We want our own 20-inch telescopic rail set for 19-inch racks: two slides that carry an industrial PC so a technician can pull it out and work on it. Our integrators buy rails from whoever has stock, and half of them don't fit the racks. Plan on 50,000 sets a year, and aim for a factory cost of about €9 a set, packed. That is tight, so every extra part number has to earn its place.

The cases are 2U and taller, 425 mm wide, 508 mm deep, up to 25 kg loaded, with M4 tapped holes along their sides at no fixed pitch. They must come out at least 430 mm. Cables hang right behind the case, so a shut slide can't be longer than the case, apart from whatever reaches to the posts. Racks are EIA-310: 450 mm clear opening, hole columns 465.1 mm apart, 9.5 mm square holes 15.875 mm apart within each 44.45 mm unit. Front and rear posts are anywhere from 450 to 600 mm apart. Keep the set under 2.2 kg, because we ship it with the case.

A full case should move with 40 N or less. People yank these, so the end stop has to take a 200 N pull on the case. To swap a PC, two people should get it off from the front aisle without tools, with no more than 15 N of finger force on each side, and it should go back in just by pushing. The cabinets are indoors but not always heated, so expect some condensation.

**Design reasoning**

**What 430 mm of travel does to the load**

I rate the set at 30 kg, a fifth above the heaviest case. That is 150 N per slide, acting at the middle of the case.

The simplest slide has two members. At the full 508 mm length, pulled out 430 mm, only 78 mm stays overlapped. With the bearing points 70 mm apart, the front one carries 150 × 250 / 70 = 536 N, and any play is magnified over that short base. So I take three members: an outer rail on the posts, a middle rail, and an inner rail on the case. The middle rail moves 235.5 mm and the inner 252 mm, 487.5 mm together. At least 240 mm stays overlapped at each stage.

Plain sliding faces would be cheapest. Fully out, the outer stage carries 318 N at the front and 168 N at the rear, over a 225 mm base. At a friction coefficient of 0.15 that is 73 N per slide and nearly 150 N for the pair, against the 40 N allowed. It has to roll.

**Getting three rails past the post**

The opening leaves 12.5 mm beside the case. Two ball slides stacked back to back need at least 7 mm each, a 5 mm ball and two 1 mm walls, and 13 mm of that would have to pass the post. Instead I nest the rails, with all four ball rows in one plane. The slide is 12 mm thick, and only the middle and inner rails go through the front opening. They take 10 mm, which leaves 2.5 mm. The price is height: the outer rail is 46.2 mm high, which a 2U case hides easily.

The thickness is set by shallow racks, where the outer rails run between the rear posts. At 12.7 mm a slide the set would be 450.4 mm wide there, 0.2 mm a side too much. At 12 mm it has 0.5 mm a side, and the hems of the middle rail still clear the case by 0.8 mm.

The outer rows run 19.55 mm from the centre line and the inner rows 12 mm. Each edge of the middle rail is therefore a hem, with one race facing out and one facing in. Its worst section is at the front outer ball, with 150 N acting 253 mm further forward: 38 N·m. Each hemmed edge has about 17 mm² of steel and the two are 31 mm apart, so the stress is 38,000 / 31 / 17 = 72 N/mm² even if I ignore the web. DC01 yields at 140 or more.

On that I draw the outer and middle rails in 1 mm sheet, though how far the balls bend the race edges isn't worked out yet. At 1.5 mm the set would gain about half a kilogram and break the mass limit. The inner rail has single edges and is 1.2 mm.

The inner row has 18 balls a side in a steel cage. The outer row has 12 a side in an acetal strip. Taking the rails as rigid, the worst balls carry about 37 N and 115 N.

**Rails by the kilometre**

A hundred thousand of each rail is about 50 km of each section a year. That pays for rolls, and it suits the cost aim better than bending rails one at a time. Coil is pierced, roll-formed and cut, then an end press makes the local features. Each rail keeps one section along its races, with the holes pierced in the coil clear of the bends, apart from the front stop's window, which crosses the ridge. Zinc plating is there for the condensation.

The slide is symmetric enough to serve left or right, so there is one slide to make and stock. One latch is then pressed up and the other down.

**Reaching posts that are never where you expect**

A long outer rail with fixed ears would suit one rack. I put a sliding bracket at each end, the same part at all four corners. It is a channel round the back of the outer rail, with two 55 mm slots. Its side legs carry the weight, so the two M4 screws only hold the setting and take the pull along the rail. With the usual holes the posts may be 501 to 547 mm apart, and with other holes in the rail the brackets reach the rest.

The bracket is 1.25 mm galvanised sheet from a progressive die. With posts 450 mm apart the front one carries 150 × 688 / 450 = 229 N. At 18.2 mm from the post face that puts about 20 N/mm² in the 32 mm neck. The flange has three drawn M4 collars at the rack pitch.

The nuts sit inside the outer rail, under the middle one. A thin M4 nut is 2.2 mm thick at most, so it tops out at 3.2 mm from the back of the rail. A ridge in the middle rail passes over it at 3.5 mm, where a full nut would foul. Two slots in the middle rail give access to the front nuts.

**Stopping, and letting go**

The middle rail stops without parts of its own. Lugs spread from its rear end push the ball strips against crimps at the front of the outer rail. A 200 N pull puts 50 N on each strip, or 11 N/mm² beside a ball pocket.

The inner rail has to stop and also release. A screw-in stop would need a tool, so I use a latch on a shoulder rivet. Its hook meets a post on an acetal front stop, on about 6.7 mm²: 100 / 6.7 = 15 N/mm². The hook bears about 7 mm to one side of the pivot, enough to outweigh its 4° rake, so a pull draws it further in. Fully out, the latch tip stands 14 mm clear of the front stop, where a finger can reach it. The hook must move 2.95 mm at 52.5 mm from the pivot, which is 3.2°. The tip meets the rail at 3.9°.

A wire hairpin returns the latch. It pushes 40 mm from the pivot and the finger 85 mm from it, so the tip needs less than half the spring's force. I estimate 5 to 6 N there, still to be tested. On refitting, the post rides along the latch's sloping cheek and the spring snaps it back.

For closing, the middle rail meets a rubber bumper. The bumper also grips lightly between the inner rail's races. The front end of the inner rail lands on a thin bow moulded into the front stop. One millimetre further on, steel meets the rear wall of the outer rail.

**Small parts and bought parts**

The front stop and ball strips are injection-moulded acetal, and the bumper is compression-moulded NBR. Latch and cage come from progressive dies, the rivet from a cold header and the spring from a wire former. Balls, M4 × 5 pan heads, serrated washers and thin nuts are bought.

**The order that the crimps dictate**

1. Screw the brackets to the outer rail.
2. Load the cage with balls, slide the middle rail over it and snap in the front stop.
3. Lay the loaded ball strips alongside and push the lot into the outer rail from the front.
4. Crimp the outer races. Balls, strips and lugs have to pass first, and the rear wall closes the other end.
5. Push on the bumper.
6. Fit spring, latch and rivet to the inner rail, and push it in until the latch snaps.

**Check against the request**

- Travel of 430 mm: met, 487.5 mm.
- Shut length within 508 mm: met, 501 mm without brackets.
- 25 kg: to be tested. At 30 kg the middle rail works at 72 N/mm² and the bracket neck at about 20, but the contact under the balls and the bending of the race edges must be worked out before release.
- Mass under 2.2 kg: met. Adding up the pieces gives 1.8 kg.
- 40 N to move a full case: to be tested.
- 200 N pull: 15 N/mm² at the hook and 11 N/mm² in the strips, both low. The lugs, the crimps, the front stop's snap fit, the grip of the bracket screws and a slammed case are to be tested.
- 15 N release: 5 to 6 N estimated with the case eased back off the hooks, to be tested. No tools are needed at the slides, and refitting takes only a push.
- Posts 450 to 600 mm apart: the brackets reach, but the fit between the rear posts is open. At either end of the range other holes are needed. For 600 they are those at 42.5 and 107 mm and at 426.5 and 468.5 mm, which reach 607 mm. For 450 the rear bracket goes on the holes at 121.5 and 171 mm, and the outer rails then run between the rear posts. With a 425 mm case the set is 425 + 2 × 12 = 449 mm wide, which leaves 0.5 mm a side in a 450 mm opening. The tolerances of slide, case and rack have to be added up first; whether that is play enough for racks and cases that are out of true is to be tested.
- Case holes at no fixed pitch: met in part. Nine 31.5 × 5.5 mm slots in each inner rail take the M4 screws, but a hole that falls between slots or behind the latch can't be used. Question to the buyer: where do the holes in your cases lie? The slots must be moved to suit before release.
- Opening and case width: met at the front posts, with 2.5 mm a side; the 0.5 mm where the outer rails run between the rear ones is open, as above. With a 425 mm case the post screws sit 1.2 mm off the centre of the square holes, and their 8 mm heads are smaller than the 9.5 mm holes, so they need broad washers.
- Condensation: plated or galvanised sheet, stainless spring. The steel of the balls must still be chosen, as plain bearing steel rusts. Corrosion life is to be tested.
- €9: not costed. Rolled sections, one slide for both sides, one bracket for four corners and stops made from the rails themselves all serve it, but the packed set must be costed before tools are ordered.

I accept some weak spots. Nothing locks the middle rail, and the two stages open in no fixed order. There is no damper or self-closing. An open case can therefore roll back onto a technician's fingers, which I don't accept. Before release the set needs a detent that holds both stages out, yet yields to a push within the 40 N allowed, so that the case still goes back in just by pushing. That adds cost, and whether the detent withstands a technician's knocks is to be tested. The bumper holds the shut case only lightly, so the case needs its own front screws, and these must be thumbscrews if the swap is to need no tools at all. The crimps make the middle rail permanent. The 49 mm bracket overlaps the neighbouring rack units by 2.3 mm each way, which rules out 1U spacing, but cases of 2U and taller don't need that. The model doesn't have the detent yet, and its slots stay where they are until the buyer has answered.

design.py (build123d, millimetres) builds the pieces and their assembly, and ends with product, the parts list, where each made piece names the folder of its shop programs. Its other words: bodies: what moves as one, the first standing still; joins: how the copies of a body hold; joints: a tree, each at 0 in the pose drawn; flexible: thin and springy; stops: copies that meet at the end of a range; couples: gears, screws, belts and cables; springs: their two ends; order: each copy with the way it comes from, and how far; show: about six seconds of the product at work; stands: false if it is held, hung or bolted down; mounted: what a wall, door or bench holds; set: formed after fitting; carries: the load of its use; yearly: how many are made in a year; spec: the ratings, loads, sizes and flows of such a product; tools: tool points with their payload.

FILE: design.py
"""20-inch telescopic rack rail set: two three-member ball slides, each with two post brackets.

Every piece of a slide is drawn with x toward the front of the rack, y across the slide
from its centre line, and z from the back of the outer rail toward the case.
"""
from math import acos, asin, cos, degrees, radians, sin, tan

from build123d import *


# Races; all four ball rows lie in one plane
SLIDE_T = 12
BALL_D, BALL_Z = 5, 7.5
RACE_R = BALL_D / 2 + 0.05  # the races are gauged, and the play is set by the grade of the balls
LIP, LIP_WRAP = 1.25, 25  # flat beyond a section's last race, and how far that race wraps the ball

# Outer rail
OUTER_L, OUTER_H, OUTER_T = 500, 46.2, 1
OUTER_SLOPE, OUTER_BEND_R, OUTER_WRAP = 60, 1.5, 50
OUTER_BALL_Y = OUTER_H / 2 - OUTER_T - RACE_R
SCREW_X = (42.5, 121.5, 361.5, 460)  # the holes that the brackets are screwed to as sold
TONGUE_X, TONGUE_L, TONGUE_W, TONGUE_SLIT = (55, 374.5), 28.5, 16, 2
FIX_W, FIX_HOLE_X = 5, (*SCREW_X, 138.5, 171, 468.5)
FIX_SLOTS = [(107, 10), (426.5, 10), (443.5, 8.5)]  # middle, length
FIX_SLOTS += [(root + x, length) for root in TONGUE_X for x, length in ((5.5, 8.5), (21, 6.5))]
WALL_W, WALL_H, WALL_ROOT = 34, 7, 2 * OUTER_T  # rear end wall; the inner rail lands on it once the buffers have given way
PEG_X, PEG_W, PEG_H, PEG_SLIT = 7, 12.5, 9.1, 1.2  # tab that carries the bumper
CRIMP_L, CRIMP_R, CRIMP_Y, CRIMP_Z = 6, 4, 18.4, 7  # the front ends of the races are slit and pressed across the ball tracks
CRIMP_X, CRIMP_ROOT_Y, CRIMP_TOP = OUTER_L - CRIMP_L, 20.8, 11

# Middle rail
MIDDLE_L, MIDDLE_T, MIDDLE_Z = 484, 1, 2
RIDGE_W, RIDGE_H, RIDGE_SLOPE, RIDGE_R = 12.4, 1.5, 45, 0.8  # the ridge passes over the nuts
RIDGE_TOP = MIDDLE_Z + RIDGE_H + MIDDLE_T
MIDDLE_BEND_R, HEM_R, HEM_GAP = 2, 0.7, 0.45
INNER_BALL_Y = OUTER_BALL_Y - 2 * (RACE_R + MIDDLE_T) - HEM_GAP
BUTT_X, BUTT_W, BUTT_H, BUTT_RELIEF = 9, 10, 5.5, 4  # lanced tab that meets the bumper; its tip is pierced free
CAGE_STOP_X, CAGE_STOP_Y, CAGE_STOP_W, CAGE_STOP_H = 116.5, 4, 3, 2
LUG_L, LUG_Y, LUG_TOP, LUG_R = 5, 19.2, 7, 1.2  # the rear ends of the walls are spread, to drive the ball strips
RACE_X = LUG_L + MIDDLE_T  # the races begin in front of a relief
ACCESS_L, ACCESS_W, SIGHT_X = 30, 10, 392
ACCESS_X = (443, 355)  # the front nuts are held through these slots
KEY_X, KEY_L, KEY_W, KEY_R, KEY_NOSE_R = 471, 5, 23, 0.5, 4  # T-window for the front stop

# Inner rail
INNER_L, INNER_T, INNER_BEND_R, INNER_STROKE = 499, 1.2, 1, 252
INNER_Z = SLIDE_T - INNER_T
SLOT_L, SLOT_W, SLOT_PITCH = 31.5, 5.5, 40  # for the M4 screws of the case
SLOT_X = [middle + i * SLOT_PITCH for middle in (73.5, 311.5, 433.5) for i in (-1, 0, 1)]
FORK_L, FORK_W, FORK_R = 8, 15, 2
NOSE_W, NOSE_H, NOSE_ROOT = 16, 9.4, INNER_L - INNER_T - INNER_BEND_R  # turned front end
RIVET_X, RIVET_HOLE_D, RIVET_SINK_D = 175, 4.2, 6

# Ball strip
STRIP_L, STRIP_W, STRIP_T, STRIP_Y = 241, 7.4, 2, OUTER_BALL_Y - 1.6
STRIP_LEAD_L, STRIP_LEAD = 3, 0.6  # the ends are tapered and chamfered, to enter the outer rail
STRIP_BALLS, STRIP_PITCH, POCKET_D = 12, 20.5, BALL_D + 0.2

# Ball cage
CAGE_BALLS, CAGE_PITCH, CAGE_NOTCH_W, CAGE_NOTCH_L = 18, 12.5, 2.5, 5.5
CAGE_L, CAGE_W, CAGE_TOP = CAGE_BALLS * CAGE_PITCH, 22.5, 11
CAGE_T, CAGE_BEND_R, CAGE_RIDGE_W, CAGE_Z = 0.4, 0.4, 14, RIDGE_TOP + 0.3
CAGE_POCKET_D = BALL_D - 0.2  # keeps the balls in when the inner rail is out
CAGE_HOLES, CAGE_HOLE_PITCH, CAGE_HOLE_D = 6, 37, 6

# Front stop
STOP_X = CAGE_STOP_X + CAGE_L + INNER_STROKE / 2 + 0.5  # the latch meets it before the cage does
STOP_L, STOP_WALL, STOP_PLAY, KEY_PLAY, DRAFT = MIDDLE_L - STOP_X, 1.4, 0.05, 0.15, 1
STOP_Z = MIDDLE_Z + MIDDLE_T + STOP_PLAY
GUIDE_Y, GUIDE_BACK, GUIDE_TOP, FUNNEL_L, FUNNEL_W = 10.65, 13.9, 11, 3, 1.2
DECK_W, BARB, BARB_H = 16.4, 0.5, 0.8  # the barbs snap into the inner races
POST_X, POST_L, POST_Y, POST_W, POST_TOP = STOP_X + 1, 12, 5.3, 2.7, 10.5
POST_LEAD_L, POST_LEAD = 2, 0.7  # its nose is tapered, to enter between the inner rail's race and the latch
BOW_RISE, BOW_T, BOW_W, BOW_ROOT_W = 3.3, 1.1, 26, 3

# Bumper; it is wider than the room between the inner rail's races, and so holds the shut slide
BUMPER_X, BUMPER_L, BUMPER_W, BUMPER_R, BUMPER_WAIST = 3, 18.5, 18, 3, 0.5
BUMPER_FOOT_L, BUMPER_NOSE_Z, BUMPER_GRIP = 9, 5, 0.8

# Latch, measured from its pivot, and its rivet and spring
LATCH_T, LATCH_L, LATCH_HUB_R, LATCH_HOLE_D, LATCH_R = 1.5, 85, 4.6, 5.4, 0.8
LATCH_Z = INNER_Z - 0.1 - LATCH_T
CHEEK_L, HOOK_RAKE = 46.5, 4  # the ramp is a turned-down cheek; its square end is the hook, which a pull draws further in
HOOK_Y = INNER_BALL_Y - RACE_R - INNER_T  # the cheek rests on the back of the inner rail's race
ARM_Y, BACK_X, BACK_Y = 4.2, 9, -1
TIP_Y, TIP_STOP_Y = -2.5, -8.28  # the tip meets the corner of the inner rail once the hook is clear
TAIL_L, TAIL_Y = 35, 1  # the tail bears on the web, and keeps the latch from tilting
TAB_H, TAB_R = 4.3, 0.8  # thumb, keeper and cheek are turned down alike
THUMB_L, THUMB_ROOT = 10, ARM_Y - LATCH_T - TAB_R
SEAT_X, SEAT_W, SEAT_Y = 40, 2.1, 2  # the spring's toe is shut in a window, which runs through the bend of a keeper
KEEPER_W, KEEPER_ROOT = 6.5, BACK_Y + LATCH_T + TAB_R
RIVET_HEAD_D, RIVET_HEAD_H, SHOULDER_D, SHOULDER_H, RIVET_SUNK = 8, 1.4, 5.2, LATCH_T + 0.2, 0.1
WIRE_D, SPRING_LEG, SPRING_FOOT, SPRING_R, SPRING_SPREAD = 1.7, 27, 42, 2.55, 0

# Bracket
BRACKET_L, BRACKET_H, BRACKET_D, BRACKET_T, BRACKET_R = 158, 49, 10, 1.25, 1.25
ADJUST_L, ADJUST_W, ADJUST_PITCH = 55, 5, 62
NECK_L, NECK_W = 18.2, 32
FLANGE_H, FLANGE_D, FLANGE_R = 39, 16, 1.5
FLARE, FLARE_R = 32, 5  # the flange widens from the neck; it does so before the outer collars
RACK_PITCH, RACK_HOLE_Z = 15.875, 8  # the three holes of one unit of an EIA-310 19-inch rack
RACK_THREAD, COLLAR_H = 4, 1.3  # drawn collars
SCREW_D, SCREW_L = 4, 5  # they end flush with the nuts, which are thin to pass under the ridge
WASHER_T = 0.75

# Ends of travel: the middle rail's rear end in the outer rail, and the inner rail's in the middle rail
MIDDLE_SHUT = BUMPER_X + BUMPER_L - BUTT_X
MIDDLE_OPEN = CRIMP_X - STRIP_L - LUG_L
INNER_SHUT = MIDDLE_L + BOW_RISE + INNER_T - INNER_L
INNER_OPEN = INNER_SHUT + INNER_STROKE
HOOK_X = POST_X - INNER_OPEN - RIVET_X
LATCH_SWING = round(degrees(asin((TIP_Y - TIP_STOP_Y) / LATCH_L)), 1)


def sind(angle):
    return sin(radians(angle))


def cosd(angle):
    return cos(radians(angle))


def rake(y):
    """How far the faces of hook and post stand forward at y."""
    return (POST_Y - y) * tan(radians(HOOK_RAKE))


def joggle(t, r):
    """The step beside the ridge: the flat between its two bends, and the width that it takes."""
    slope = (RIDGE_H - (2 * r + t) * (1 - cosd(RIDGE_SLOPE))) / sind(RIDGE_SLOPE)
    return slope, (2 * r + t) * sind(RIDGE_SLOPE) + slope * cosd(RIDGE_SLOPE)


# Half of each section, from the centre line outward: (flat, then a bend's angle, its inside radius)
def outer_section():
    rise = BALL_Z - OUTER_T - RACE_R * cosd(OUTER_SLOPE) - OUTER_BEND_R * (1 - cosd(OUTER_SLOPE))
    slope = rise / sind(OUTER_SLOPE)
    web = OUTER_BALL_Y + (RACE_R - OUTER_BEND_R) * sind(OUTER_SLOPE) - slope * cosd(OUTER_SLOPE)
    return [(web, OUTER_SLOPE, OUTER_BEND_R), (slope, 90 - OUTER_SLOPE + OUTER_WRAP, RACE_R), (LIP, 0, 0)]


def middle_section():
    slope, run = joggle(MIDDLE_T, RIDGE_R)
    reach = RACE_R + MIDDLE_T + MIDDLE_BEND_R
    under = degrees(asin((BALL_Z - MIDDLE_Z - MIDDLE_T - MIDDLE_BEND_R) / reach))
    over = degrees(acos((RACE_R + MIDDLE_T + HEM_GAP / 2) / (RACE_R + MIDDLE_T + HEM_R)))
    web = OUTER_BALL_Y - reach * cosd(under) - RIDGE_W / 2 - run
    return [(RIDGE_W / 2, -RIDGE_SLOPE, RIDGE_R), (slope, RIDGE_SLOPE, RIDGE_R), (web, 90 + under, MIDDLE_BEND_R),
            (0, -under - over, RACE_R), (0, 180 + 2 * over, HEM_R), (0, -over - LIP_WRAP, RACE_R), (LIP, 0, 0)]


def lug_section():
    corner = LUG_R + MIDDLE_T
    web = LUG_Y - corner - RIDGE_W / 2 - joggle(MIDDLE_T, RIDGE_R)[1]
    return [*middle_section()[:2], (web, 90, LUG_R), (LUG_TOP - MIDDLE_Z - corner, 0, 0)]


def inner_section():
    reach = RACE_R + INNER_T + INNER_BEND_R
    over = degrees(asin((INNER_Z - INNER_BEND_R - BALL_Z) / reach))
    return [(INNER_BALL_Y - reach * cosd(over), -90 - over, INNER_BEND_R), (0, over + LIP_WRAP, RACE_R), (LIP, 0, 0)]


def cage_section():
    slope, run = joggle(CAGE_T, CAGE_BEND_R)
    web = (CAGE_W - CAGE_RIDGE_W) / 2 - run - CAGE_BEND_R - CAGE_T
    flange = CAGE_TOP - (CAGE_Z - RIDGE_H + CAGE_T + CAGE_BEND_R)
    return [(CAGE_RIDGE_W / 2, -RIDGE_SLOPE, CAGE_BEND_R), (slope, RIDGE_SLOPE, CAGE_BEND_R),
            (web, 90, CAGE_BEND_R), (flange, 0, 0)]


def bracket_section():
    corner = BRACKET_R + BRACKET_T
    return [(BRACKET_H / 2 - corner, 90, BRACKET_R), (BRACKET_D - corner, 0, 0)]


def strip_outline(path, t, z):
    """The cut face of a strip of thickness t that starts level with its underside at z."""
    with BuildSketch() as outline:
        with BuildLine():
            ends = []
            for lift in (0, t):
                at, heading = Vector(0, z + lift), 0
                for flat, angle, r in path:
                    if flat:
                        at = PolarLine(at, flat, heading) @ 1
                    if angle:
                        radius = r + (t - lift if angle > 0 else lift)
                        at = JernArc(at, (cosd(heading), sind(heading)), radius, angle) @ 1
                        heading += angle
                ends.append(at)
            Line(*ends)
            Line((0, z), (0, z + t))
        make_face()
    return outline.sketch


def both_sides(half):
    """The corners of an outline that is symmetric about the centre line."""
    return half + [(x, -y, r) for x, y, r in reversed(half)]


def rounded(corners):
    """A polygon from its corners (x, y, radius)."""
    with BuildSketch() as shape:
        Polygon(*[corner[:2] for corner in corners], align=None)
        for x, y, r in corners:
            if r:
                fillet(shape.vertices().sort_by_distance((x, y, 0))[0], r)
    return shape.sketch


def channel(path, t, z, start, end):
    """A symmetric section, from x = start to end."""
    with BuildPart() as bar:
        with BuildSketch(Plane.YZ.offset(start)):
            add(strip_outline(path, t, z))
            mirror(about=Plane.YZ)
        extrude(amount=end - start)
    return bar.part


def turned_end(root, z, width, height, t, r, angle):
    """A web's end from its root, bent up (90) or down (-90) to a height over all."""
    with BuildPart() as end:
        with BuildSketch(Plane.XZ):
            add(strip_outline([(0, angle, r), (height - r - t, 0, 0)], t, z))
        extrude(amount=width / 2, both=True)
    return root * end.part


def lance_tip(x, height, t):
    """Where the window of a lanced tab ends."""
    return x + height - t + radians(90) * t


def lance(x, y, z, width, height, t):
    """A tab sheared from a web whose top is at z, and stood up with its rear face at x: (window, tab)."""
    root = x - t / 2
    with BuildPart() as window:
        with Locations((root, y, z)):
            Box(lance_tip(x, height, t) - root, width, t, align=(Align.MIN, Align.CENTER, Align.MAX))
    return window.part, turned_end(Pos(root, y, 0), z - t, width, height + t, t, t / 2, 90)


def tongue_slit(root):
    tip, side, cut = root + TONGUE_L, TONGUE_W / 2, TONGUE_SLIT
    half = [(tip, side, cut), (root, side, 0.8), (root, side + cut, 0.8), (tip + cut, side + cut, 2 * cut)]
    return both_sides(half)


def peg_slit():
    root, tip, side, cut = PEG_X - OUTER_T, lance_tip(PEG_X, PEG_H, OUTER_T), PEG_W / 2, PEG_SLIT
    return both_sides([(tip, side, 0), (root, side, 0), (root, side + cut, 0), (tip + cut, side + cut, 0)])


def open_outer_rail():
    """The outer rail before its races are crimped."""
    with BuildPart() as rail:
        add(channel(outer_section(), OUTER_T, 0, WALL_ROOT, OUTER_L))
        add(turned_end(Location((WALL_ROOT, 0, 0), (0, 0, 180)), 0, WALL_W, WALL_H, OUTER_T, OUTER_T, 90))
        with BuildSketch():
            with Locations(*[(x, 0) for x in FIX_HOLE_X]):
                Circle(FIX_W / 2)
            for x, length in FIX_SLOTS:
                with Locations((x, 0)):
                    SlotOverall(length, FIX_W)
            for root in TONGUE_X:
                add(rounded(tongue_slit(root)))
            add(rounded(peg_slit()))
        extrude(amount=OUTER_T, mode=Mode.SUBTRACT)
        window, peg = lance(PEG_X, 0, OUTER_T, PEG_W, PEG_H, OUTER_T)
        add(window, mode=Mode.SUBTRACT)
        add(peg)
    return rail.part


def make_outer_rail():
    with BuildPart() as rail:
        add(open_outer_rail())
        for r, mode in ((CRIMP_R + OUTER_T, Mode.ADD), (CRIMP_R, Mode.SUBTRACT)):
            with BuildSketch(Plane.YZ.offset(CRIMP_X)):
                with Locations((0, CRIMP_Z)), GridLocations(2 * (CRIMP_Y + OUTER_T + CRIMP_R), 0, 2, 1):
                    Circle(r)
                if mode == Mode.ADD:
                    Rectangle(2 * CRIMP_ROOT_Y, 2 * CRIMP_TOP, mode=Mode.INTERSECT)
            extrude(amount=CRIMP_L, mode=mode)
    return rail.part


def key_corners(play=0):
    """The T-window in the middle rail, or with play the key of the front stop."""
    back, front, side, nose = KEY_X + play, KEY_X + KEY_L - play, KEY_W / 2 - play, KEY_NOSE_R - play
    return both_sides([(front + KEY_NOSE_R, nose, nose - 0.3), (front, nose, 0), (front, side, KEY_R), (back, side, KEY_R)])


def middle_channel(start, end):
    """The middle rail's sections: at its lugs, at their reliefs and along its races."""
    ridge, step, (web, _, _) = middle_section()[:3]
    with BuildPart() as rail:
        for path, x0, x1 in ((lug_section(), start, LUG_L), ([ridge, step, (web, 0, 0)], LUG_L, RACE_X),
                             (middle_section(), RACE_X, end)):
            add(channel(path, MIDDLE_T, RIDGE_TOP - MIDDLE_T, x0, x1))
    return rail.part


def middle_lances():
    stops = [(CAGE_STOP_X - MIDDLE_T, side * CAGE_STOP_Y, CAGE_STOP_W, CAGE_STOP_H) for side in (-1, 1)]
    return [lance(x, y, RIDGE_TOP, width, height, MIDDLE_T) for x, y, width, height in [(BUTT_X, 0, BUTT_W, BUTT_H), *stops]]


def make_middle_rail():
    with BuildPart() as rail:
        add(middle_channel(0, MIDDLE_L))
        with BuildSketch():
            add(rounded(key_corners()))
            with Locations(*[(x, 0) for x in ACCESS_X]):
                SlotOverall(ACCESS_L, ACCESS_W)
            with Locations((SIGHT_X, 0)):
                Circle(FIX_W / 2)
            with Locations((lance_tip(BUTT_X, BUTT_H, MIDDLE_T) + BUTT_RELIEF / 2, 0)):
                Rectangle(BUTT_RELIEF, BUTT_W)
        extrude(amount=RIDGE_TOP, mode=Mode.SUBTRACT)
        for window, tab in middle_lances():
            add(window, mode=Mode.SUBTRACT)
            add(tab)
    return rail.part


def make_inner_rail():
    with BuildPart() as rail:
        add(channel(inner_section(), INNER_T, INNER_Z, 0, NOSE_ROOT))
        add(turned_end(Pos(NOSE_ROOT, 0, 0), INNER_Z, NOSE_W, NOSE_H, INNER_T, INNER_BEND_R, -90))
        with BuildSketch(Plane.XY.offset(INNER_Z)):
            with Locations(*[(x, 0) for x in SLOT_X]):
                SlotOverall(SLOT_L, SLOT_W)
            RectangleRounded(2 * FORK_L, FORK_W, FORK_R)
        extrude(amount=INNER_T, mode=Mode.SUBTRACT)
        with Locations((RIVET_X, 0, SLIDE_T)):
            CounterSinkHole(RIVET_HOLE_D / 2, RIVET_SINK_D / 2, INNER_T, 90)
    return rail.part


def flange_corners():
    """Half of the flange, from the end of its bend: (down the flange, across it, radius)."""
    plate, flare = FLANGE_D - BRACKET_T - BRACKET_R, (FLANGE_H - NECK_W) / 2 / tan(radians(FLARE))
    return [(0, NECK_W / 2, 0), (flare, FLANGE_H / 2, FLARE_R), (plate, FLANGE_H / 2, FLANGE_R)]


def make_bracket():
    """x = 0 is the end of the channel that carries the neck."""
    root = NECK_L - BRACKET_T - BRACKET_R
    with BuildPart() as bracket:
        add(channel(bracket_section(), BRACKET_T, -BRACKET_T, -BRACKET_L, 0))
        with BuildSketch():
            with Locations((root / 2, 0)):
                Rectangle(root, NECK_W)
        extrude(amount=-BRACKET_T)
        with BuildSketch():
            with Locations((-BRACKET_L / 2, 0)), GridLocations(ADJUST_PITCH, 0, 2, 1):
                SlotOverall(ADJUST_L, ADJUST_W)
        extrude(amount=-BRACKET_T, mode=Mode.SUBTRACT)
        add(turned_end(Pos(root, 0, 0), -BRACKET_T, NECK_W, FLANGE_D, BRACKET_T, BRACKET_R, -90))
        face = Plane.YZ.offset(NECK_L)
        with BuildSketch(face):
            with Locations((0, -BRACKET_T - BRACKET_R)):
                add(rounded(both_sides(flange_corners())), rotation=-90)
        extrude(amount=BRACKET_T, dir=(-1, 0, 0))
        for d, mode in ((RACK_THREAD + BRACKET_T, Mode.ADD), (RACK_THREAD, Mode.SUBTRACT)):
            with BuildSketch(face):
                with Locations((0, -BRACKET_T - RACK_HOLE_Z)), GridLocations(RACK_PITCH, 0, 3, 1):
                    Circle(d / 2)
            extrude(amount=-BRACKET_T - COLLAR_H, mode=mode)
    return bracket.part


def make_ball_cage():
    with BuildPart() as cage:
        add(channel(cage_section(), CAGE_T, CAGE_Z, 0, CAGE_L))
        with BuildSketch(Plane.XZ):
            with Locations((CAGE_L / 2, BALL_Z)), GridLocations(CAGE_PITCH, 0, CAGE_BALLS, 1):
                Circle(CAGE_POCKET_D / 2)
            with Locations((CAGE_L / 2, CAGE_TOP)), GridLocations(CAGE_PITCH, 0, CAGE_BALLS - 1, 1):
                SlotOverall(2 * CAGE_NOTCH_L, CAGE_NOTCH_W, rotation=90)
        extrude(amount=CAGE_W, both=True, mode=Mode.SUBTRACT)
        with Locations((CAGE_L / 2, 0, CAGE_Z + CAGE_T)), GridLocations(CAGE_HOLE_PITCH, 0, CAGE_HOLES, 1):
            Hole(CAGE_HOLE_D / 2)
    return cage.part


def make_ball_strip():
    """Lies flat; z = 0 is the face toward the middle rail."""
    with BuildPart() as strip:
        with BuildSketch():
            side, tip = STRIP_W / 2, STRIP_W / 2 - STRIP_LEAD
            add(rounded(both_sides([(STRIP_L, tip, 0), (STRIP_L - STRIP_LEAD_L, side, 0), (STRIP_LEAD_L, side, 0), (0, tip, 0)])))
            with Locations((STRIP_L / 2, 0)), GridLocations(STRIP_PITCH, 0, STRIP_BALLS, 1):
                Circle(POCKET_D / 2, mode=Mode.SUBTRACT)
        extrude(amount=STRIP_T)
        chamfer(strip.edges().group_by(Axis.Z)[-1].filter_by(Axis.Y), STRIP_LEAD)
    return strip.part

def stop_underside():
    """Half of the front stop's seat: over the ridge, along the web, past the lip and out to the barb."""
    ridge = RIDGE_W / 2 + (RIDGE_R + MIDDLE_T) * tan(radians(RIDGE_SLOPE / 2)) + STOP_PLAY
    return [(0, STOP_Z + RIDGE_H), (ridge, STOP_Z + RIDGE_H), (ridge + RIDGE_H, STOP_Z), (GUIDE_BACK - 0.4, STOP_Z),
            (GUIDE_BACK - 0.3, BALL_Z - 2.2), (GUIDE_BACK + BARB, BALL_Z)]

def make_front_stop():
    floor, deck = STOP_Z + STOP_WALL, STOP_Z + STOP_WALL + RIDGE_H
    lean, r = (GUIDE_TOP - floor) * tan(radians(DRAFT)), STOP_WALL / 3
    with BuildPart() as stop:
        with BuildSketch(Plane.YZ.offset(STOP_X)):
            add(rounded([*[(y, z, 0) for y, z in stop_underside()],
                         (GUIDE_BACK + BARB - STOP_PLAY, BALL_Z + BARB_H, 0), (GUIDE_BACK, BALL_Z + BARB_H, 0),
                         (GUIDE_BACK - lean, GUIDE_TOP, r), (GUIDE_Y + lean, GUIDE_TOP, r), (GUIDE_Y, floor, r),
                         (DECK_W / 2 + r, floor, r), (DECK_W / 2, deck, 0), (0, deck, 0)]))
            mirror(about=Plane.YZ)
        extrude(amount=STOP_L)
        # draft on both ends
        with BuildSketch(Plane.XY.offset(STOP_Z)):
            with Locations((STOP_X + STOP_L / 2, 0)):
                Rectangle(STOP_L, OUTER_H)
        extrude(amount=GUIDE_TOP, taper=DRAFT, mode=Mode.INTERSECT)
        # funnel that leads the inner rail in
        with BuildSketch(Plane.XY.offset(floor)):
            Polygon((MIDDLE_L - 2 * FUNNEL_L, GUIDE_Y - FUNNEL_W), (MIDDLE_L, GUIDE_Y - FUNNEL_W),
                    (MIDDLE_L, GUIDE_Y + FUNNEL_W), align=None)
            mirror(about=Plane.XZ)
        extrude(amount=GUIDE_TOP, dir=(0, 0, 1), taper=-DRAFT, mode=Mode.SUBTRACT)
        # key that fills the T-window, stepped like the web
        for top, width in ((floor, KEY_W), (deck, DECK_W)):
            with BuildSketch(Plane.XY.offset(top)):
                add(rounded(key_corners(KEY_PLAY)))
                Rectangle(2 * MIDDLE_L, width, mode=Mode.INTERSECT)
            extrude(amount=MIDDLE_Z - top)
        with BuildSketch(Plane.YZ.offset(STOP_X)):
            with Locations((0, MIDDLE_Z + RIDGE_H / 2)):
                Trapezoid(RIDGE_W + 2 * RIDGE_H + RIDGE_R, RIDGE_H, RIDGE_SLOPE)
        extrude(amount=STOP_L, mode=Mode.SUBTRACT)
        # post that the latch hooks on
        with BuildSketch(Plane.XY.offset(deck)):
            far, nose = POST_Y + POST_W, POST_X + POST_L
            Polygon((POST_X, POST_Y), (nose - POST_LEAD_L, POST_Y), (nose, POST_Y + POST_LEAD), (nose, far - POST_LEAD),
                    (nose - POST_LEAD_L, far), (POST_X + rake(far), far), align=None)
        extrude(amount=POST_TOP - deck, taper=DRAFT / 2)
        fillet(stop.edges(Select.LAST).group_by(Axis.Z)[0].sort_by(Axis.Y)[0], r)
        # bow that cushions the inner rail's nose
        with BuildSketch(Plane.XY.offset(STOP_Z)):
            with BuildLine():
                root, outside, inside = MIDDLE_L - lean, BOW_W / 2, BOW_W / 2 - BOW_ROOT_W
                ThreePointArc((root, -outside), (MIDDLE_L + BOW_RISE, 0), (root, outside))
                ThreePointArc((root, -inside), (MIDDLE_L + BOW_RISE - BOW_T, 0), (root, inside))
                Line((root, outside), (root, inside))
                Line((root, -outside), (root, -inside))
            make_face()
        extrude(amount=STOP_WALL, dir=(0, 0, 1))
    return stop.part


def make_bumper():
    with BuildPart() as bumper:
        with BuildSketch(Plane.XY.offset(OUTER_T)):
            with Locations((BUMPER_X + BUMPER_L / 2, 0)):
                RectangleRounded(BUMPER_L, BUMPER_W, BUMPER_R)
                with GridLocations(0, 2 * (BUMPER_W - BUMPER_WAIST), 1, 2):
                    Circle(BUMPER_W / 2, mode=Mode.SUBTRACT)
            with Locations((PEG_X + OUTER_T / 2, 0)):
                Rectangle(OUTER_T, PEG_W - BUMPER_GRIP, mode=Mode.SUBTRACT)
        extrude(amount=PEG_H)
        # the nose overhangs the middle rail's web
        with Locations((BUMPER_X + BUMPER_FOOT_L, 0, 0)):
            Box(BUMPER_L, BUMPER_W, BUMPER_NOSE_Z, align=(Align.MIN, Align.CENTER, Align.MIN), mode=Mode.SUBTRACT)
    return bumper.part


def on_cheek(back, out):
    """A point of the latch's flat, so far behind the hook and so far out from the root of the cheek."""
    hook = Location((HOOK_X + rake(HOOK_Y), HOOK_Y, 0), (0, 0, HOOK_RAKE))
    return tuple((hook * Pos(-back, out - LATCH_T - TAB_R)).position)[:2]


def latch_corners(tab=0):
    """The latch's flat, with so much of its thumb, its keeper and its cheek."""
    hub, thumb = LATCH_HUB_R, LATCH_L - THUMB_L
    keeper = [(KEEPER_W / 2 + LATCH_T, BACK_Y, LATCH_R), (KEEPER_W / 2 + LATCH_T, SEAT_Y, 0.6), (KEEPER_W / 2, SEAT_Y, 0.6),
              (KEEPER_W / 2, KEEPER_ROOT - tab, 0)]
    keeper = [(SEAT_X - x, y, r) for x, y, r in keeper] + [(SEAT_X + x, y, r) for x, y, r in reversed(keeper)]
    end = [(LATCH_L, THUMB_ROOT + tab, 0), (thumb, THUMB_ROOT + tab, 0)] if tab else [(LATCH_L, THUMB_ROOT, 0)]
    cheek = [(0, tab, 0), (CHEEK_L, tab, 0), (CHEEK_L, -LATCH_T / 2, 0.6), (CHEEK_L + LATCH_T, -LATCH_T / 2, 0.6),
             (CHEEK_L + LATCH_T, LATCH_T, LATCH_R)]
    cheek = [(*on_cheek(back, out), r) for back, out, r in cheek]
    return [(-TAIL_L, -hub, LATCH_R), (hub - 1, -hub, 2), (BACK_X, BACK_Y, 2), *keeper, (thumb, TIP_Y, 0), (LATCH_L, TIP_Y, LATCH_R),
            *end, (thumb, THUMB_ROOT, 0), (HOOK_X + rake(ARM_Y - 0.5), ARM_Y - 0.5, LATCH_R), *cheek,
            (0, hub, 3), (-TAIL_L, TAIL_Y, LATCH_R)]


def make_latch():
    with BuildPart() as latch:
        with BuildSketch(Plane.XY.offset(LATCH_Z)):
            add(rounded(latch_corners()))
            Circle(LATCH_HOLE_D / 2, mode=Mode.SUBTRACT)
        extrude(amount=LATCH_T)
        for x, y, way, width in ((LATCH_L - THUMB_L / 2, THUMB_ROOT, 90, THUMB_L), (SEAT_X, KEEPER_ROOT, -90, KEEPER_W),
                                 (*on_cheek(CHEEK_L / 2, 0), 90 + HOOK_RAKE, CHEEK_L)):
            add(turned_end(Location((x, y, 0), (0, 0, way)), LATCH_Z, width, TAB_H, LATCH_T, TAB_R, -90))
        with Locations((SEAT_X, SEAT_Y, LATCH_Z - TAB_R)):
            Box(SEAT_W, SEAT_Y - BACK_Y, TAB_H, align=(Align.CENTER, Align.MAX, Align.MIN), mode=Mode.SUBTRACT)
    return latch.part


def spring_path():
    """A hairpin: its toe stands in the latch's window, and its foot lies along the corner of the inner rail."""
    corner = -inner_section()[0][0] - INNER_BEND_R + WIRE_D / 2
    heel_y = corner + SPRING_R * (1 + 2 * cosd(SPRING_SPREAD)) + SPRING_LEG * sind(SPRING_SPREAD)
    with BuildLine(Plane.XY.offset(INNER_Z - INNER_BEND_R)) as path:
        toe = Line((SEAT_X, SEAT_Y), (SEAT_X, heel_y))
        heel = JernArc(toe @ 1, toe % 1, SPRING_R, SPRING_SPREAD - 90)
        leg = PolarLine(heel @ 1, SPRING_LEG, 180 + SPRING_SPREAD)
        eye = JernArc(leg @ 1, leg % 1, SPRING_R, 180 - SPRING_SPREAD)
        PolarLine(eye @ 1, SPRING_FOOT, 0)
    return path.wire()


def make_latch_spring():
    path = spring_path()
    with BuildPart() as spring:
        with BuildSketch(Plane(path @ 0, z_dir=path % 0)):
            Circle(WIRE_D / 2)
        sweep(path=path)
    return spring.part


def make_latch_rivet():
    sink = (RIVET_SINK_D - RIVET_HOLE_D) / 2
    seat, top = INNER_Z - SHOULDER_H, SLIDE_T - RIVET_SUNK
    with BuildPart() as rivet:
        with BuildSketch(Plane.XZ):
            Polygon((0, seat - RIVET_HEAD_H), (RIVET_HEAD_D / 2, seat - RIVET_HEAD_H), (RIVET_HEAD_D / 2, seat),
                    (SHOULDER_D / 2, seat), (SHOULDER_D / 2, INNER_Z), (RIVET_HOLE_D / 2, INNER_Z),
                    (RIVET_HOLE_D / 2, SLIDE_T - sink), (RIVET_SINK_D / 2 - RIVET_SUNK, top), (0, top), align=None)
        revolve(axis=Axis.Z)
    return rivet.part


def make_ball():
    with BuildPart() as ball:
        Sphere(BALL_D / 2)
    return ball.part


def make_screw():
    """ISO 7045 M4 pan head with a cross recess."""
    with BuildPart() as screw:
        Cylinder(4, 3.1, align=(Align.CENTER, Align.CENTER, Align.MIN))
        fillet(screw.edges().sort_by(Axis.Z)[-1], 1.7)
        Cylinder(SCREW_D / 2, SCREW_L, align=(Align.CENTER, Align.CENTER, Align.MAX))
        with BuildSketch(Plane.XY.offset(3.1)):
            Rectangle(4.4, 1)
            Rectangle(1, 4.4)
        extrude(amount=-1.8, mode=Mode.SUBTRACT)
    return screw.part


def make_washer():
    """DIN 6798 A serrated lock washer, as squeezed; a plain ring"""
    with BuildPart() as washer:
        Cylinder(4, WASHER_T, align=(Align.CENTER, Align.CENTER, Align.MIN))
        Hole(4.3 / 2)
    return washer.part


def make_nut():
    """ISO 4035 M4 thin nut."""
    with BuildPart() as nut:
        with BuildSketch():
            RegularPolygon(7 / 2, 6, major_radius=False)
            Circle(SCREW_D / 2, mode=Mode.SUBTRACT)
        extrude(amount=2)
    return nut.part


class Slide:
    """Where a slide lies, how far its rails are out, and where its brackets are set."""

    def __init__(self, place, middle, inner, rear, front):
        self.outer, self.middle_x, self.inner_x, self.rear_x, self.front_x = place, middle, inner, rear, front
        self.middle = place * Pos(middle, 0, 0)
        self.inner = self.middle * Pos(inner, 0, 0)
        self.latch = self.inner * Pos(RIVET_X, 0, 0)
        self.cage_x = CAGE_STOP_X + (inner - INNER_SHUT) / 2
        self.cage = self.middle * Pos(self.cage_x, 0, 0)
        strip_x = MIDDLE_OPEN + LUG_L - (MIDDLE_OPEN - middle) / 2
        self.strips = [place * Location((strip_x, s * STRIP_Y, BALL_Z), (-s * 90, 0, 0)) for s in (1, -1)]
        self.brackets = [place * Location((rear, 0, 0), (0, 0, 180)), place * Pos(front, 0, 0)]
        self.nuts = [place * Pos(x, 0, OUTER_T) for x in SCREW_X]
        self.washers = [place * Location((x, 0, -BRACKET_T), (180, 0, 0)) for x in SCREW_X]
        self.screws = [washer * Pos(0, 0, WASHER_T) for washer in self.washers]
        self.cage_balls = [self.cage * Pos((i + 0.5) * CAGE_PITCH, s * INNER_BALL_Y, BALL_Z)
                           for s in (1, -1) for i in range(CAGE_BALLS)]
        first = (STRIP_L - (STRIP_BALLS - 1) * STRIP_PITCH) / 2
        self.strip_balls = [strip * Pos(first + i * STRIP_PITCH, 0, OUTER_BALL_Y - STRIP_Y)
                            for strip in self.strips for i in range(STRIP_BALLS)]

    def way(self, *direction):
        return list((self.outer * Pos(*direction)).position - self.outer.position)


def point(place):
    return list(place.position)


SLIDES = [Slide(Location((0, 0, FLANGE_D)), 126, 130.5, 17, 488),
          Slide(Location((194.5, 89, SLIDE_T), (180, 0, 0.8)), 91.5, 59.5, 7, 493)]

if __name__ == "__main__":
    outer, middle, inner, bracket = make_outer_rail(), make_middle_rail(), make_inner_rail(), make_bracket()
    cage, strip, stop, bumper = make_ball_cage(), make_ball_strip(), make_front_stop(), make_bumper()
    latch, rivet, spring = make_latch(), make_latch_rivet(), make_latch_spring()
    ball, screw, washer, nut = make_ball(), make_screw(), make_washer(), make_nut()
    assembly = Compound(children=[
        *[s.outer * outer for s in SLIDES],  # Outer rail
        *[s.middle * middle for s in SLIDES],  # Middle rail
        *[s.inner * inner for s in SLIDES],  # Inner rail
        *[at * bracket for s in SLIDES for at in s.brackets],  # Bracket
        *[at * screw for s in SLIDES for at in s.screws],  # Bracket screw
        *[at * washer for s in SLIDES for at in s.washers],  # Lock washer
        *[at * nut for s in SLIDES for at in s.nuts],  # Bracket nut
        *[s.outer * bumper for s in SLIDES],  # Bumper
        *[s.middle * stop for s in SLIDES],  # Front stop
        *[s.cage * cage for s in SLIDES],  # Ball cage
        *[at * strip for s in SLIDES for at in s.strips],  # Ball strip
        *[at * ball for s in SLIDES for at in s.cage_balls],  # Inner ball
        *[at * ball for s in SLIDES for at in s.strip_balls],  # Outer ball
        *[s.latch * latch for s in SLIDES],  # Latch
        *[s.latch * rivet for s in SLIDES],  # Latch rivet
        *[s.latch * spring for s in SLIDES],  # Latch spring
    ])


def copies(piece, n, each):
    """The names of the n-th set of so many copies."""
    return [f"{piece}-{(n - 1) * each + i + 1}" for i in range(each)]


bodies, joins, joints, stops, couples, springs, order = {"frame": []}, [], [], [], [], [], []


def joint(name, kind, on, members, at, axis, travel=None, ends=(), **more):
    """A body, the joint that it moves on, and the pairs of copies that meet at the ends of its travel."""
    bodies[name] = members
    joints.append({"name": name, "type": kind, "on": on, "moves": name, "at": point(at), "axis": axis,
                   **({"range": travel} if travel else {}), **more})
    stops.extend({"joint": name, "at": end, "between": pair} for end, pair in zip(travel or (), ends))


def ball_row(name, on, carrier, balls, first, axis, front, drive, travel, moving_rail, fixed_rail):
    """A row of balls rolls between two rails, and takes its carrier along at half the speed."""
    turn, roller = degrees(1 / BALL_D), f"{name} ball"
    joint(name, "slide", on, [carrier, *balls[1:]], first, front, [x / 2 for x in travel])
    joint(roller, "hinge", name, balls[:1], first, axis)
    for follows, driver, ratio, rail in ((roller, drive, turn, moving_rail), (name, roller, 0.5 / turn, fixed_rail)):
        couples.append({"follows": follows, "drive": driver, "ratio": ratio, "friction": True, "planet": True,
                        "between": [balls[0], rail]})


for n, s in enumerate(SLIDES, 1):
    outer, middle, inner, cage, stop, bumper, latch, rivet, spring = (f"{piece}-{n}" for piece in (
        "Outer rail", "Middle rail", "Inner rail", "Ball cage", "Front stop", "Bumper", "Latch", "Latch rivet", "Latch spring"))
    brackets = copies("Bracket", n, 2)
    screws, washers, nuts = (copies(piece, n, 4) for piece in ("Bracket screw", "Lock washer", "Bracket nut"))
    front, rear, up, down = s.way(1, 0, 0), s.way(-1, 0, 0), s.way(0, 0, 1), s.way(0, 0, -1)
    rows = [(2 * n - 1, s.way(0, 1, 0)), (2 * n, s.way(0, -1, 0))]
    centre = Pos(MIDDLE_L / 2, 0, BALL_Z)
    middle_travel = [MIDDLE_SHUT - s.middle_x, MIDDLE_OPEN - s.middle_x]
    inner_travel = [INNER_SHUT - s.inner_x, INNER_OPEN - s.inner_x]
    # each bracket slides until a screw meets the end of a slot; other holes give it more
    near, far = ((BRACKET_L + side * (ADJUST_PITCH + ADJUST_L - SCREW_D)) / 2 for side in (-1, 1))
    rear_setting = [SCREW_X[1] - far - s.rear_x, SCREW_X[0] - near - s.rear_x]
    front_setting = [s.front_x - far - SCREW_X[2], s.front_x - near - SCREW_X[3]]

    bodies["frame"] += [brackets[1]]
    joins += [[bumper, outer, "press"], [stop, middle, "snap"], [rivet, inner, "stake"]]
    joint(f"outer {n}", "slide", "frame", [outer, bumper, *screws, *washers, *nuts], s.screws[3], front, front_setting,
          [[screws[2], brackets[1]], [screws[3], brackets[1]]], holds_by=[washers[3], brackets[1]])
    joint(f"depth {n}", "slide", f"outer {n}", brackets[:1], s.screws[0], front, rear_setting,
          [[brackets[0], screws[1]], [brackets[0], screws[0]]], holds_by=[washers[0], brackets[0]])
    joint(f"middle {n}", "slide", f"outer {n}", [middle, stop], s.middle * centre, front, middle_travel,
          [[middle, bumper], [middle, f"Ball strip-{2 * n}"]])
    joint(f"inner {n}", "slide", f"middle {n}", [inner, rivet, spring], s.middle * centre, front, inner_travel,
          [[inner, stop], [latch, stop]], comes_out=True)
    joint(f"latch {n}", "hinge", f"inner {n}", [latch], s.latch * Pos(0, 0, LATCH_Z), down, [0, LATCH_SWING], 2 * [[latch, inner]])
    ball_row(f"cage {n}", f"middle {n}", cage, copies("Inner ball", n, 2 * CAGE_BALLS), s.cage_balls[0], up,
             front, f"inner {n}", inner_travel, inner, middle)
    for (k, _), first, axis in zip(rows, s.strip_balls[::STRIP_BALLS], (up, down)):
        ball_row(f"strip {k}", f"outer {n}", f"Ball strip-{k}", copies("Outer ball", k, STRIP_BALLS), first, axis,
                 front, f"middle {n}", middle_travel, middle, outer)
    springs.append({"copy": spring, "from": [f"latch {n}", point(s.latch * Pos(spring_path() @ 0))],
                    "to": [f"inner {n}", point(s.latch * Pos(spring_path() @ 1))]})

    order += [
        {"group": f"middle member {n}", "steps": [
            {"put": [cage]},
            *[{"put": copies("Inner ball", k, CAGE_BALLS), "from": side, "travel": 8} for k, side in rows],
            {"put": [middle], "from": rear, "travel": MIDDLE_L - s.cage_x + 5},
            {"put": [stop], "from": up, "travel": 12},
            *[{"put": put, "from": side, "travel": 8} for k, side in rows
              for put in ([f"Ball strip-{k}"], copies("Outer ball", k, STRIP_BALLS))]]},
        {"group": f"sprung latch {n}", "steps": [{"put": [latch]}, {"put": [spring], "from": rows[1][1], "travel": 8}]},
        {"group": f"inner member {n}", "steps": [
            {"put": [inner]},
            {"put": [f"@sprung latch {n}"], "from": rear, "travel": RIVET_X + LATCH_L + 5},
            {"put": [rivet], "from": down, "travel": 12}]},
        {"put": [outer], "from": [0, 0, 1], "travel": 20},
        {"put": brackets, "from": down, "travel": 12},
        *[{"put": put, "from": down, "travel": 8} for put in (washers, screws)],
        {"put": nuts, "from": up, "travel": 12},
        # the outer rail's races are crimped behind the balls, strips and lugs that have passed
        {"put": [f"@middle member {n}"], "from": front, "travel": OUTER_L - s.middle_x + 10},
        {"put": [bumper], "from": up, "travel": 12},
        # the post runs up the latch's ramp and swings it aside, and the spring snaps it back
        {"put": [f"@inner member {n}"], "from": front, "travel": MIDDLE_L - s.inner_x + 10}]


def pose(middle, inner):
    """Both slides with their rails at these places."""
    return {f"{name} {n}": value for n, s in enumerate(SLIDES, 1)
            for name, value in (("middle", middle - s.middle_x), ("inner", inner - s.inner_x))}


product = {
    "name": "20-inch telescopic rack rail set",
    "yearly": 50000,
    "pieces": {
        "Outer rail": {"folder": "outer_rail", "material": "steel DC01", "finish": "zinc steel", "set": True},
        "Middle rail": {"folder": "middle_rail", "material": "steel DC01", "finish": "zinc steel"},
        "Inner rail": {"folder": "inner_rail", "material": "steel DC01", "finish": "zinc steel"},
        "Bracket": {"folder": "bracket", "material": "galvanised steel DX51D", "finish": "galvanised steel"},
        "Ball cage": {"folder": "ball_cage", "material": "steel DC01", "finish": "zinc steel"},
        "Ball strip": {"folder": "ball_strip", "material": "acetal (POM)", "finish": "black plastic"},
        "Front stop": {"folder": "front_stop", "material": "acetal (POM)", "finish": "black plastic"},
        "Bumper": {"folder": "bumper", "material": "rubber NBR", "finish": "black rubber"},
        "Latch": {"folder": "latch", "material": "steel DC01", "finish": "zinc steel"},
        "Latch rivet": {"folder": "latch_rivet", "material": "cold-heading steel C10C", "finish": "galvanised steel", "set": True},
        "Latch spring": {"folder": "latch_spring", "material": "stainless spring steel 301", "finish": "stainless steel", "flexible": True},
        "Bracket screw": {"bought": f"ISO7045 M{SCREW_D}x{SCREW_L}"},
        "Lock washer": {"bought": "DIN 6798 A 4.3 serrated lock washer", "material": "spring steel", "finish": "zinc steel", "grams": 0.14},
        "Bracket nut": {"bought": f"ISO4035 M{SCREW_D}"},
        "Inner ball": {"bought": f"BALL {BALL_D}"},
        "Outer ball": {"bought": f"BALL {BALL_D}"},
    },
    "bodies": bodies, "joins": joins, "joints": joints, "stops": stops, "couples": couples, "springs": springs,
    "order": order, "stands": False,
    "mounted": ["Bracket-2", "Bracket-4"],  # the rear brackets are screwed to posts too
    # in the rack the slides stand on edge, so the case weighs along y
    "carries": [{"on": [f"Inner rail-{n}"], "newtons": 150, "way": [0, -1, 0]} for n in (1, 2)],
    "show": [{"move": pose(MIDDLE_SHUT, INNER_SHUT), "seconds": 1.5},
             {"move": pose(MIDDLE_OPEN, INNER_OPEN), "seconds": 2.5},
             # the case is eased off the hooks as the latches are pressed
             {"move": {**pose(MIDDLE_OPEN, INNER_OPEN - 1), "latch 1": LATCH_SWING, "latch 2": LATCH_SWING}, "seconds": 0.5},
             {"move": {"latch 1": 0, "latch 2": 0}, "seconds": 0.3},
             {"move": {name: 0 for name in pose(0, 0)}, "seconds": 1.5}],
    "spec": {"rated_kg": 30, "grams": 1800, "mates": [["Bracket-1", "rack 19 rail"]],
             "swap": {"pull": [1, 0, 0], "grip": "Inner rail-1", "release": "latch 1", "tools": False}},
}
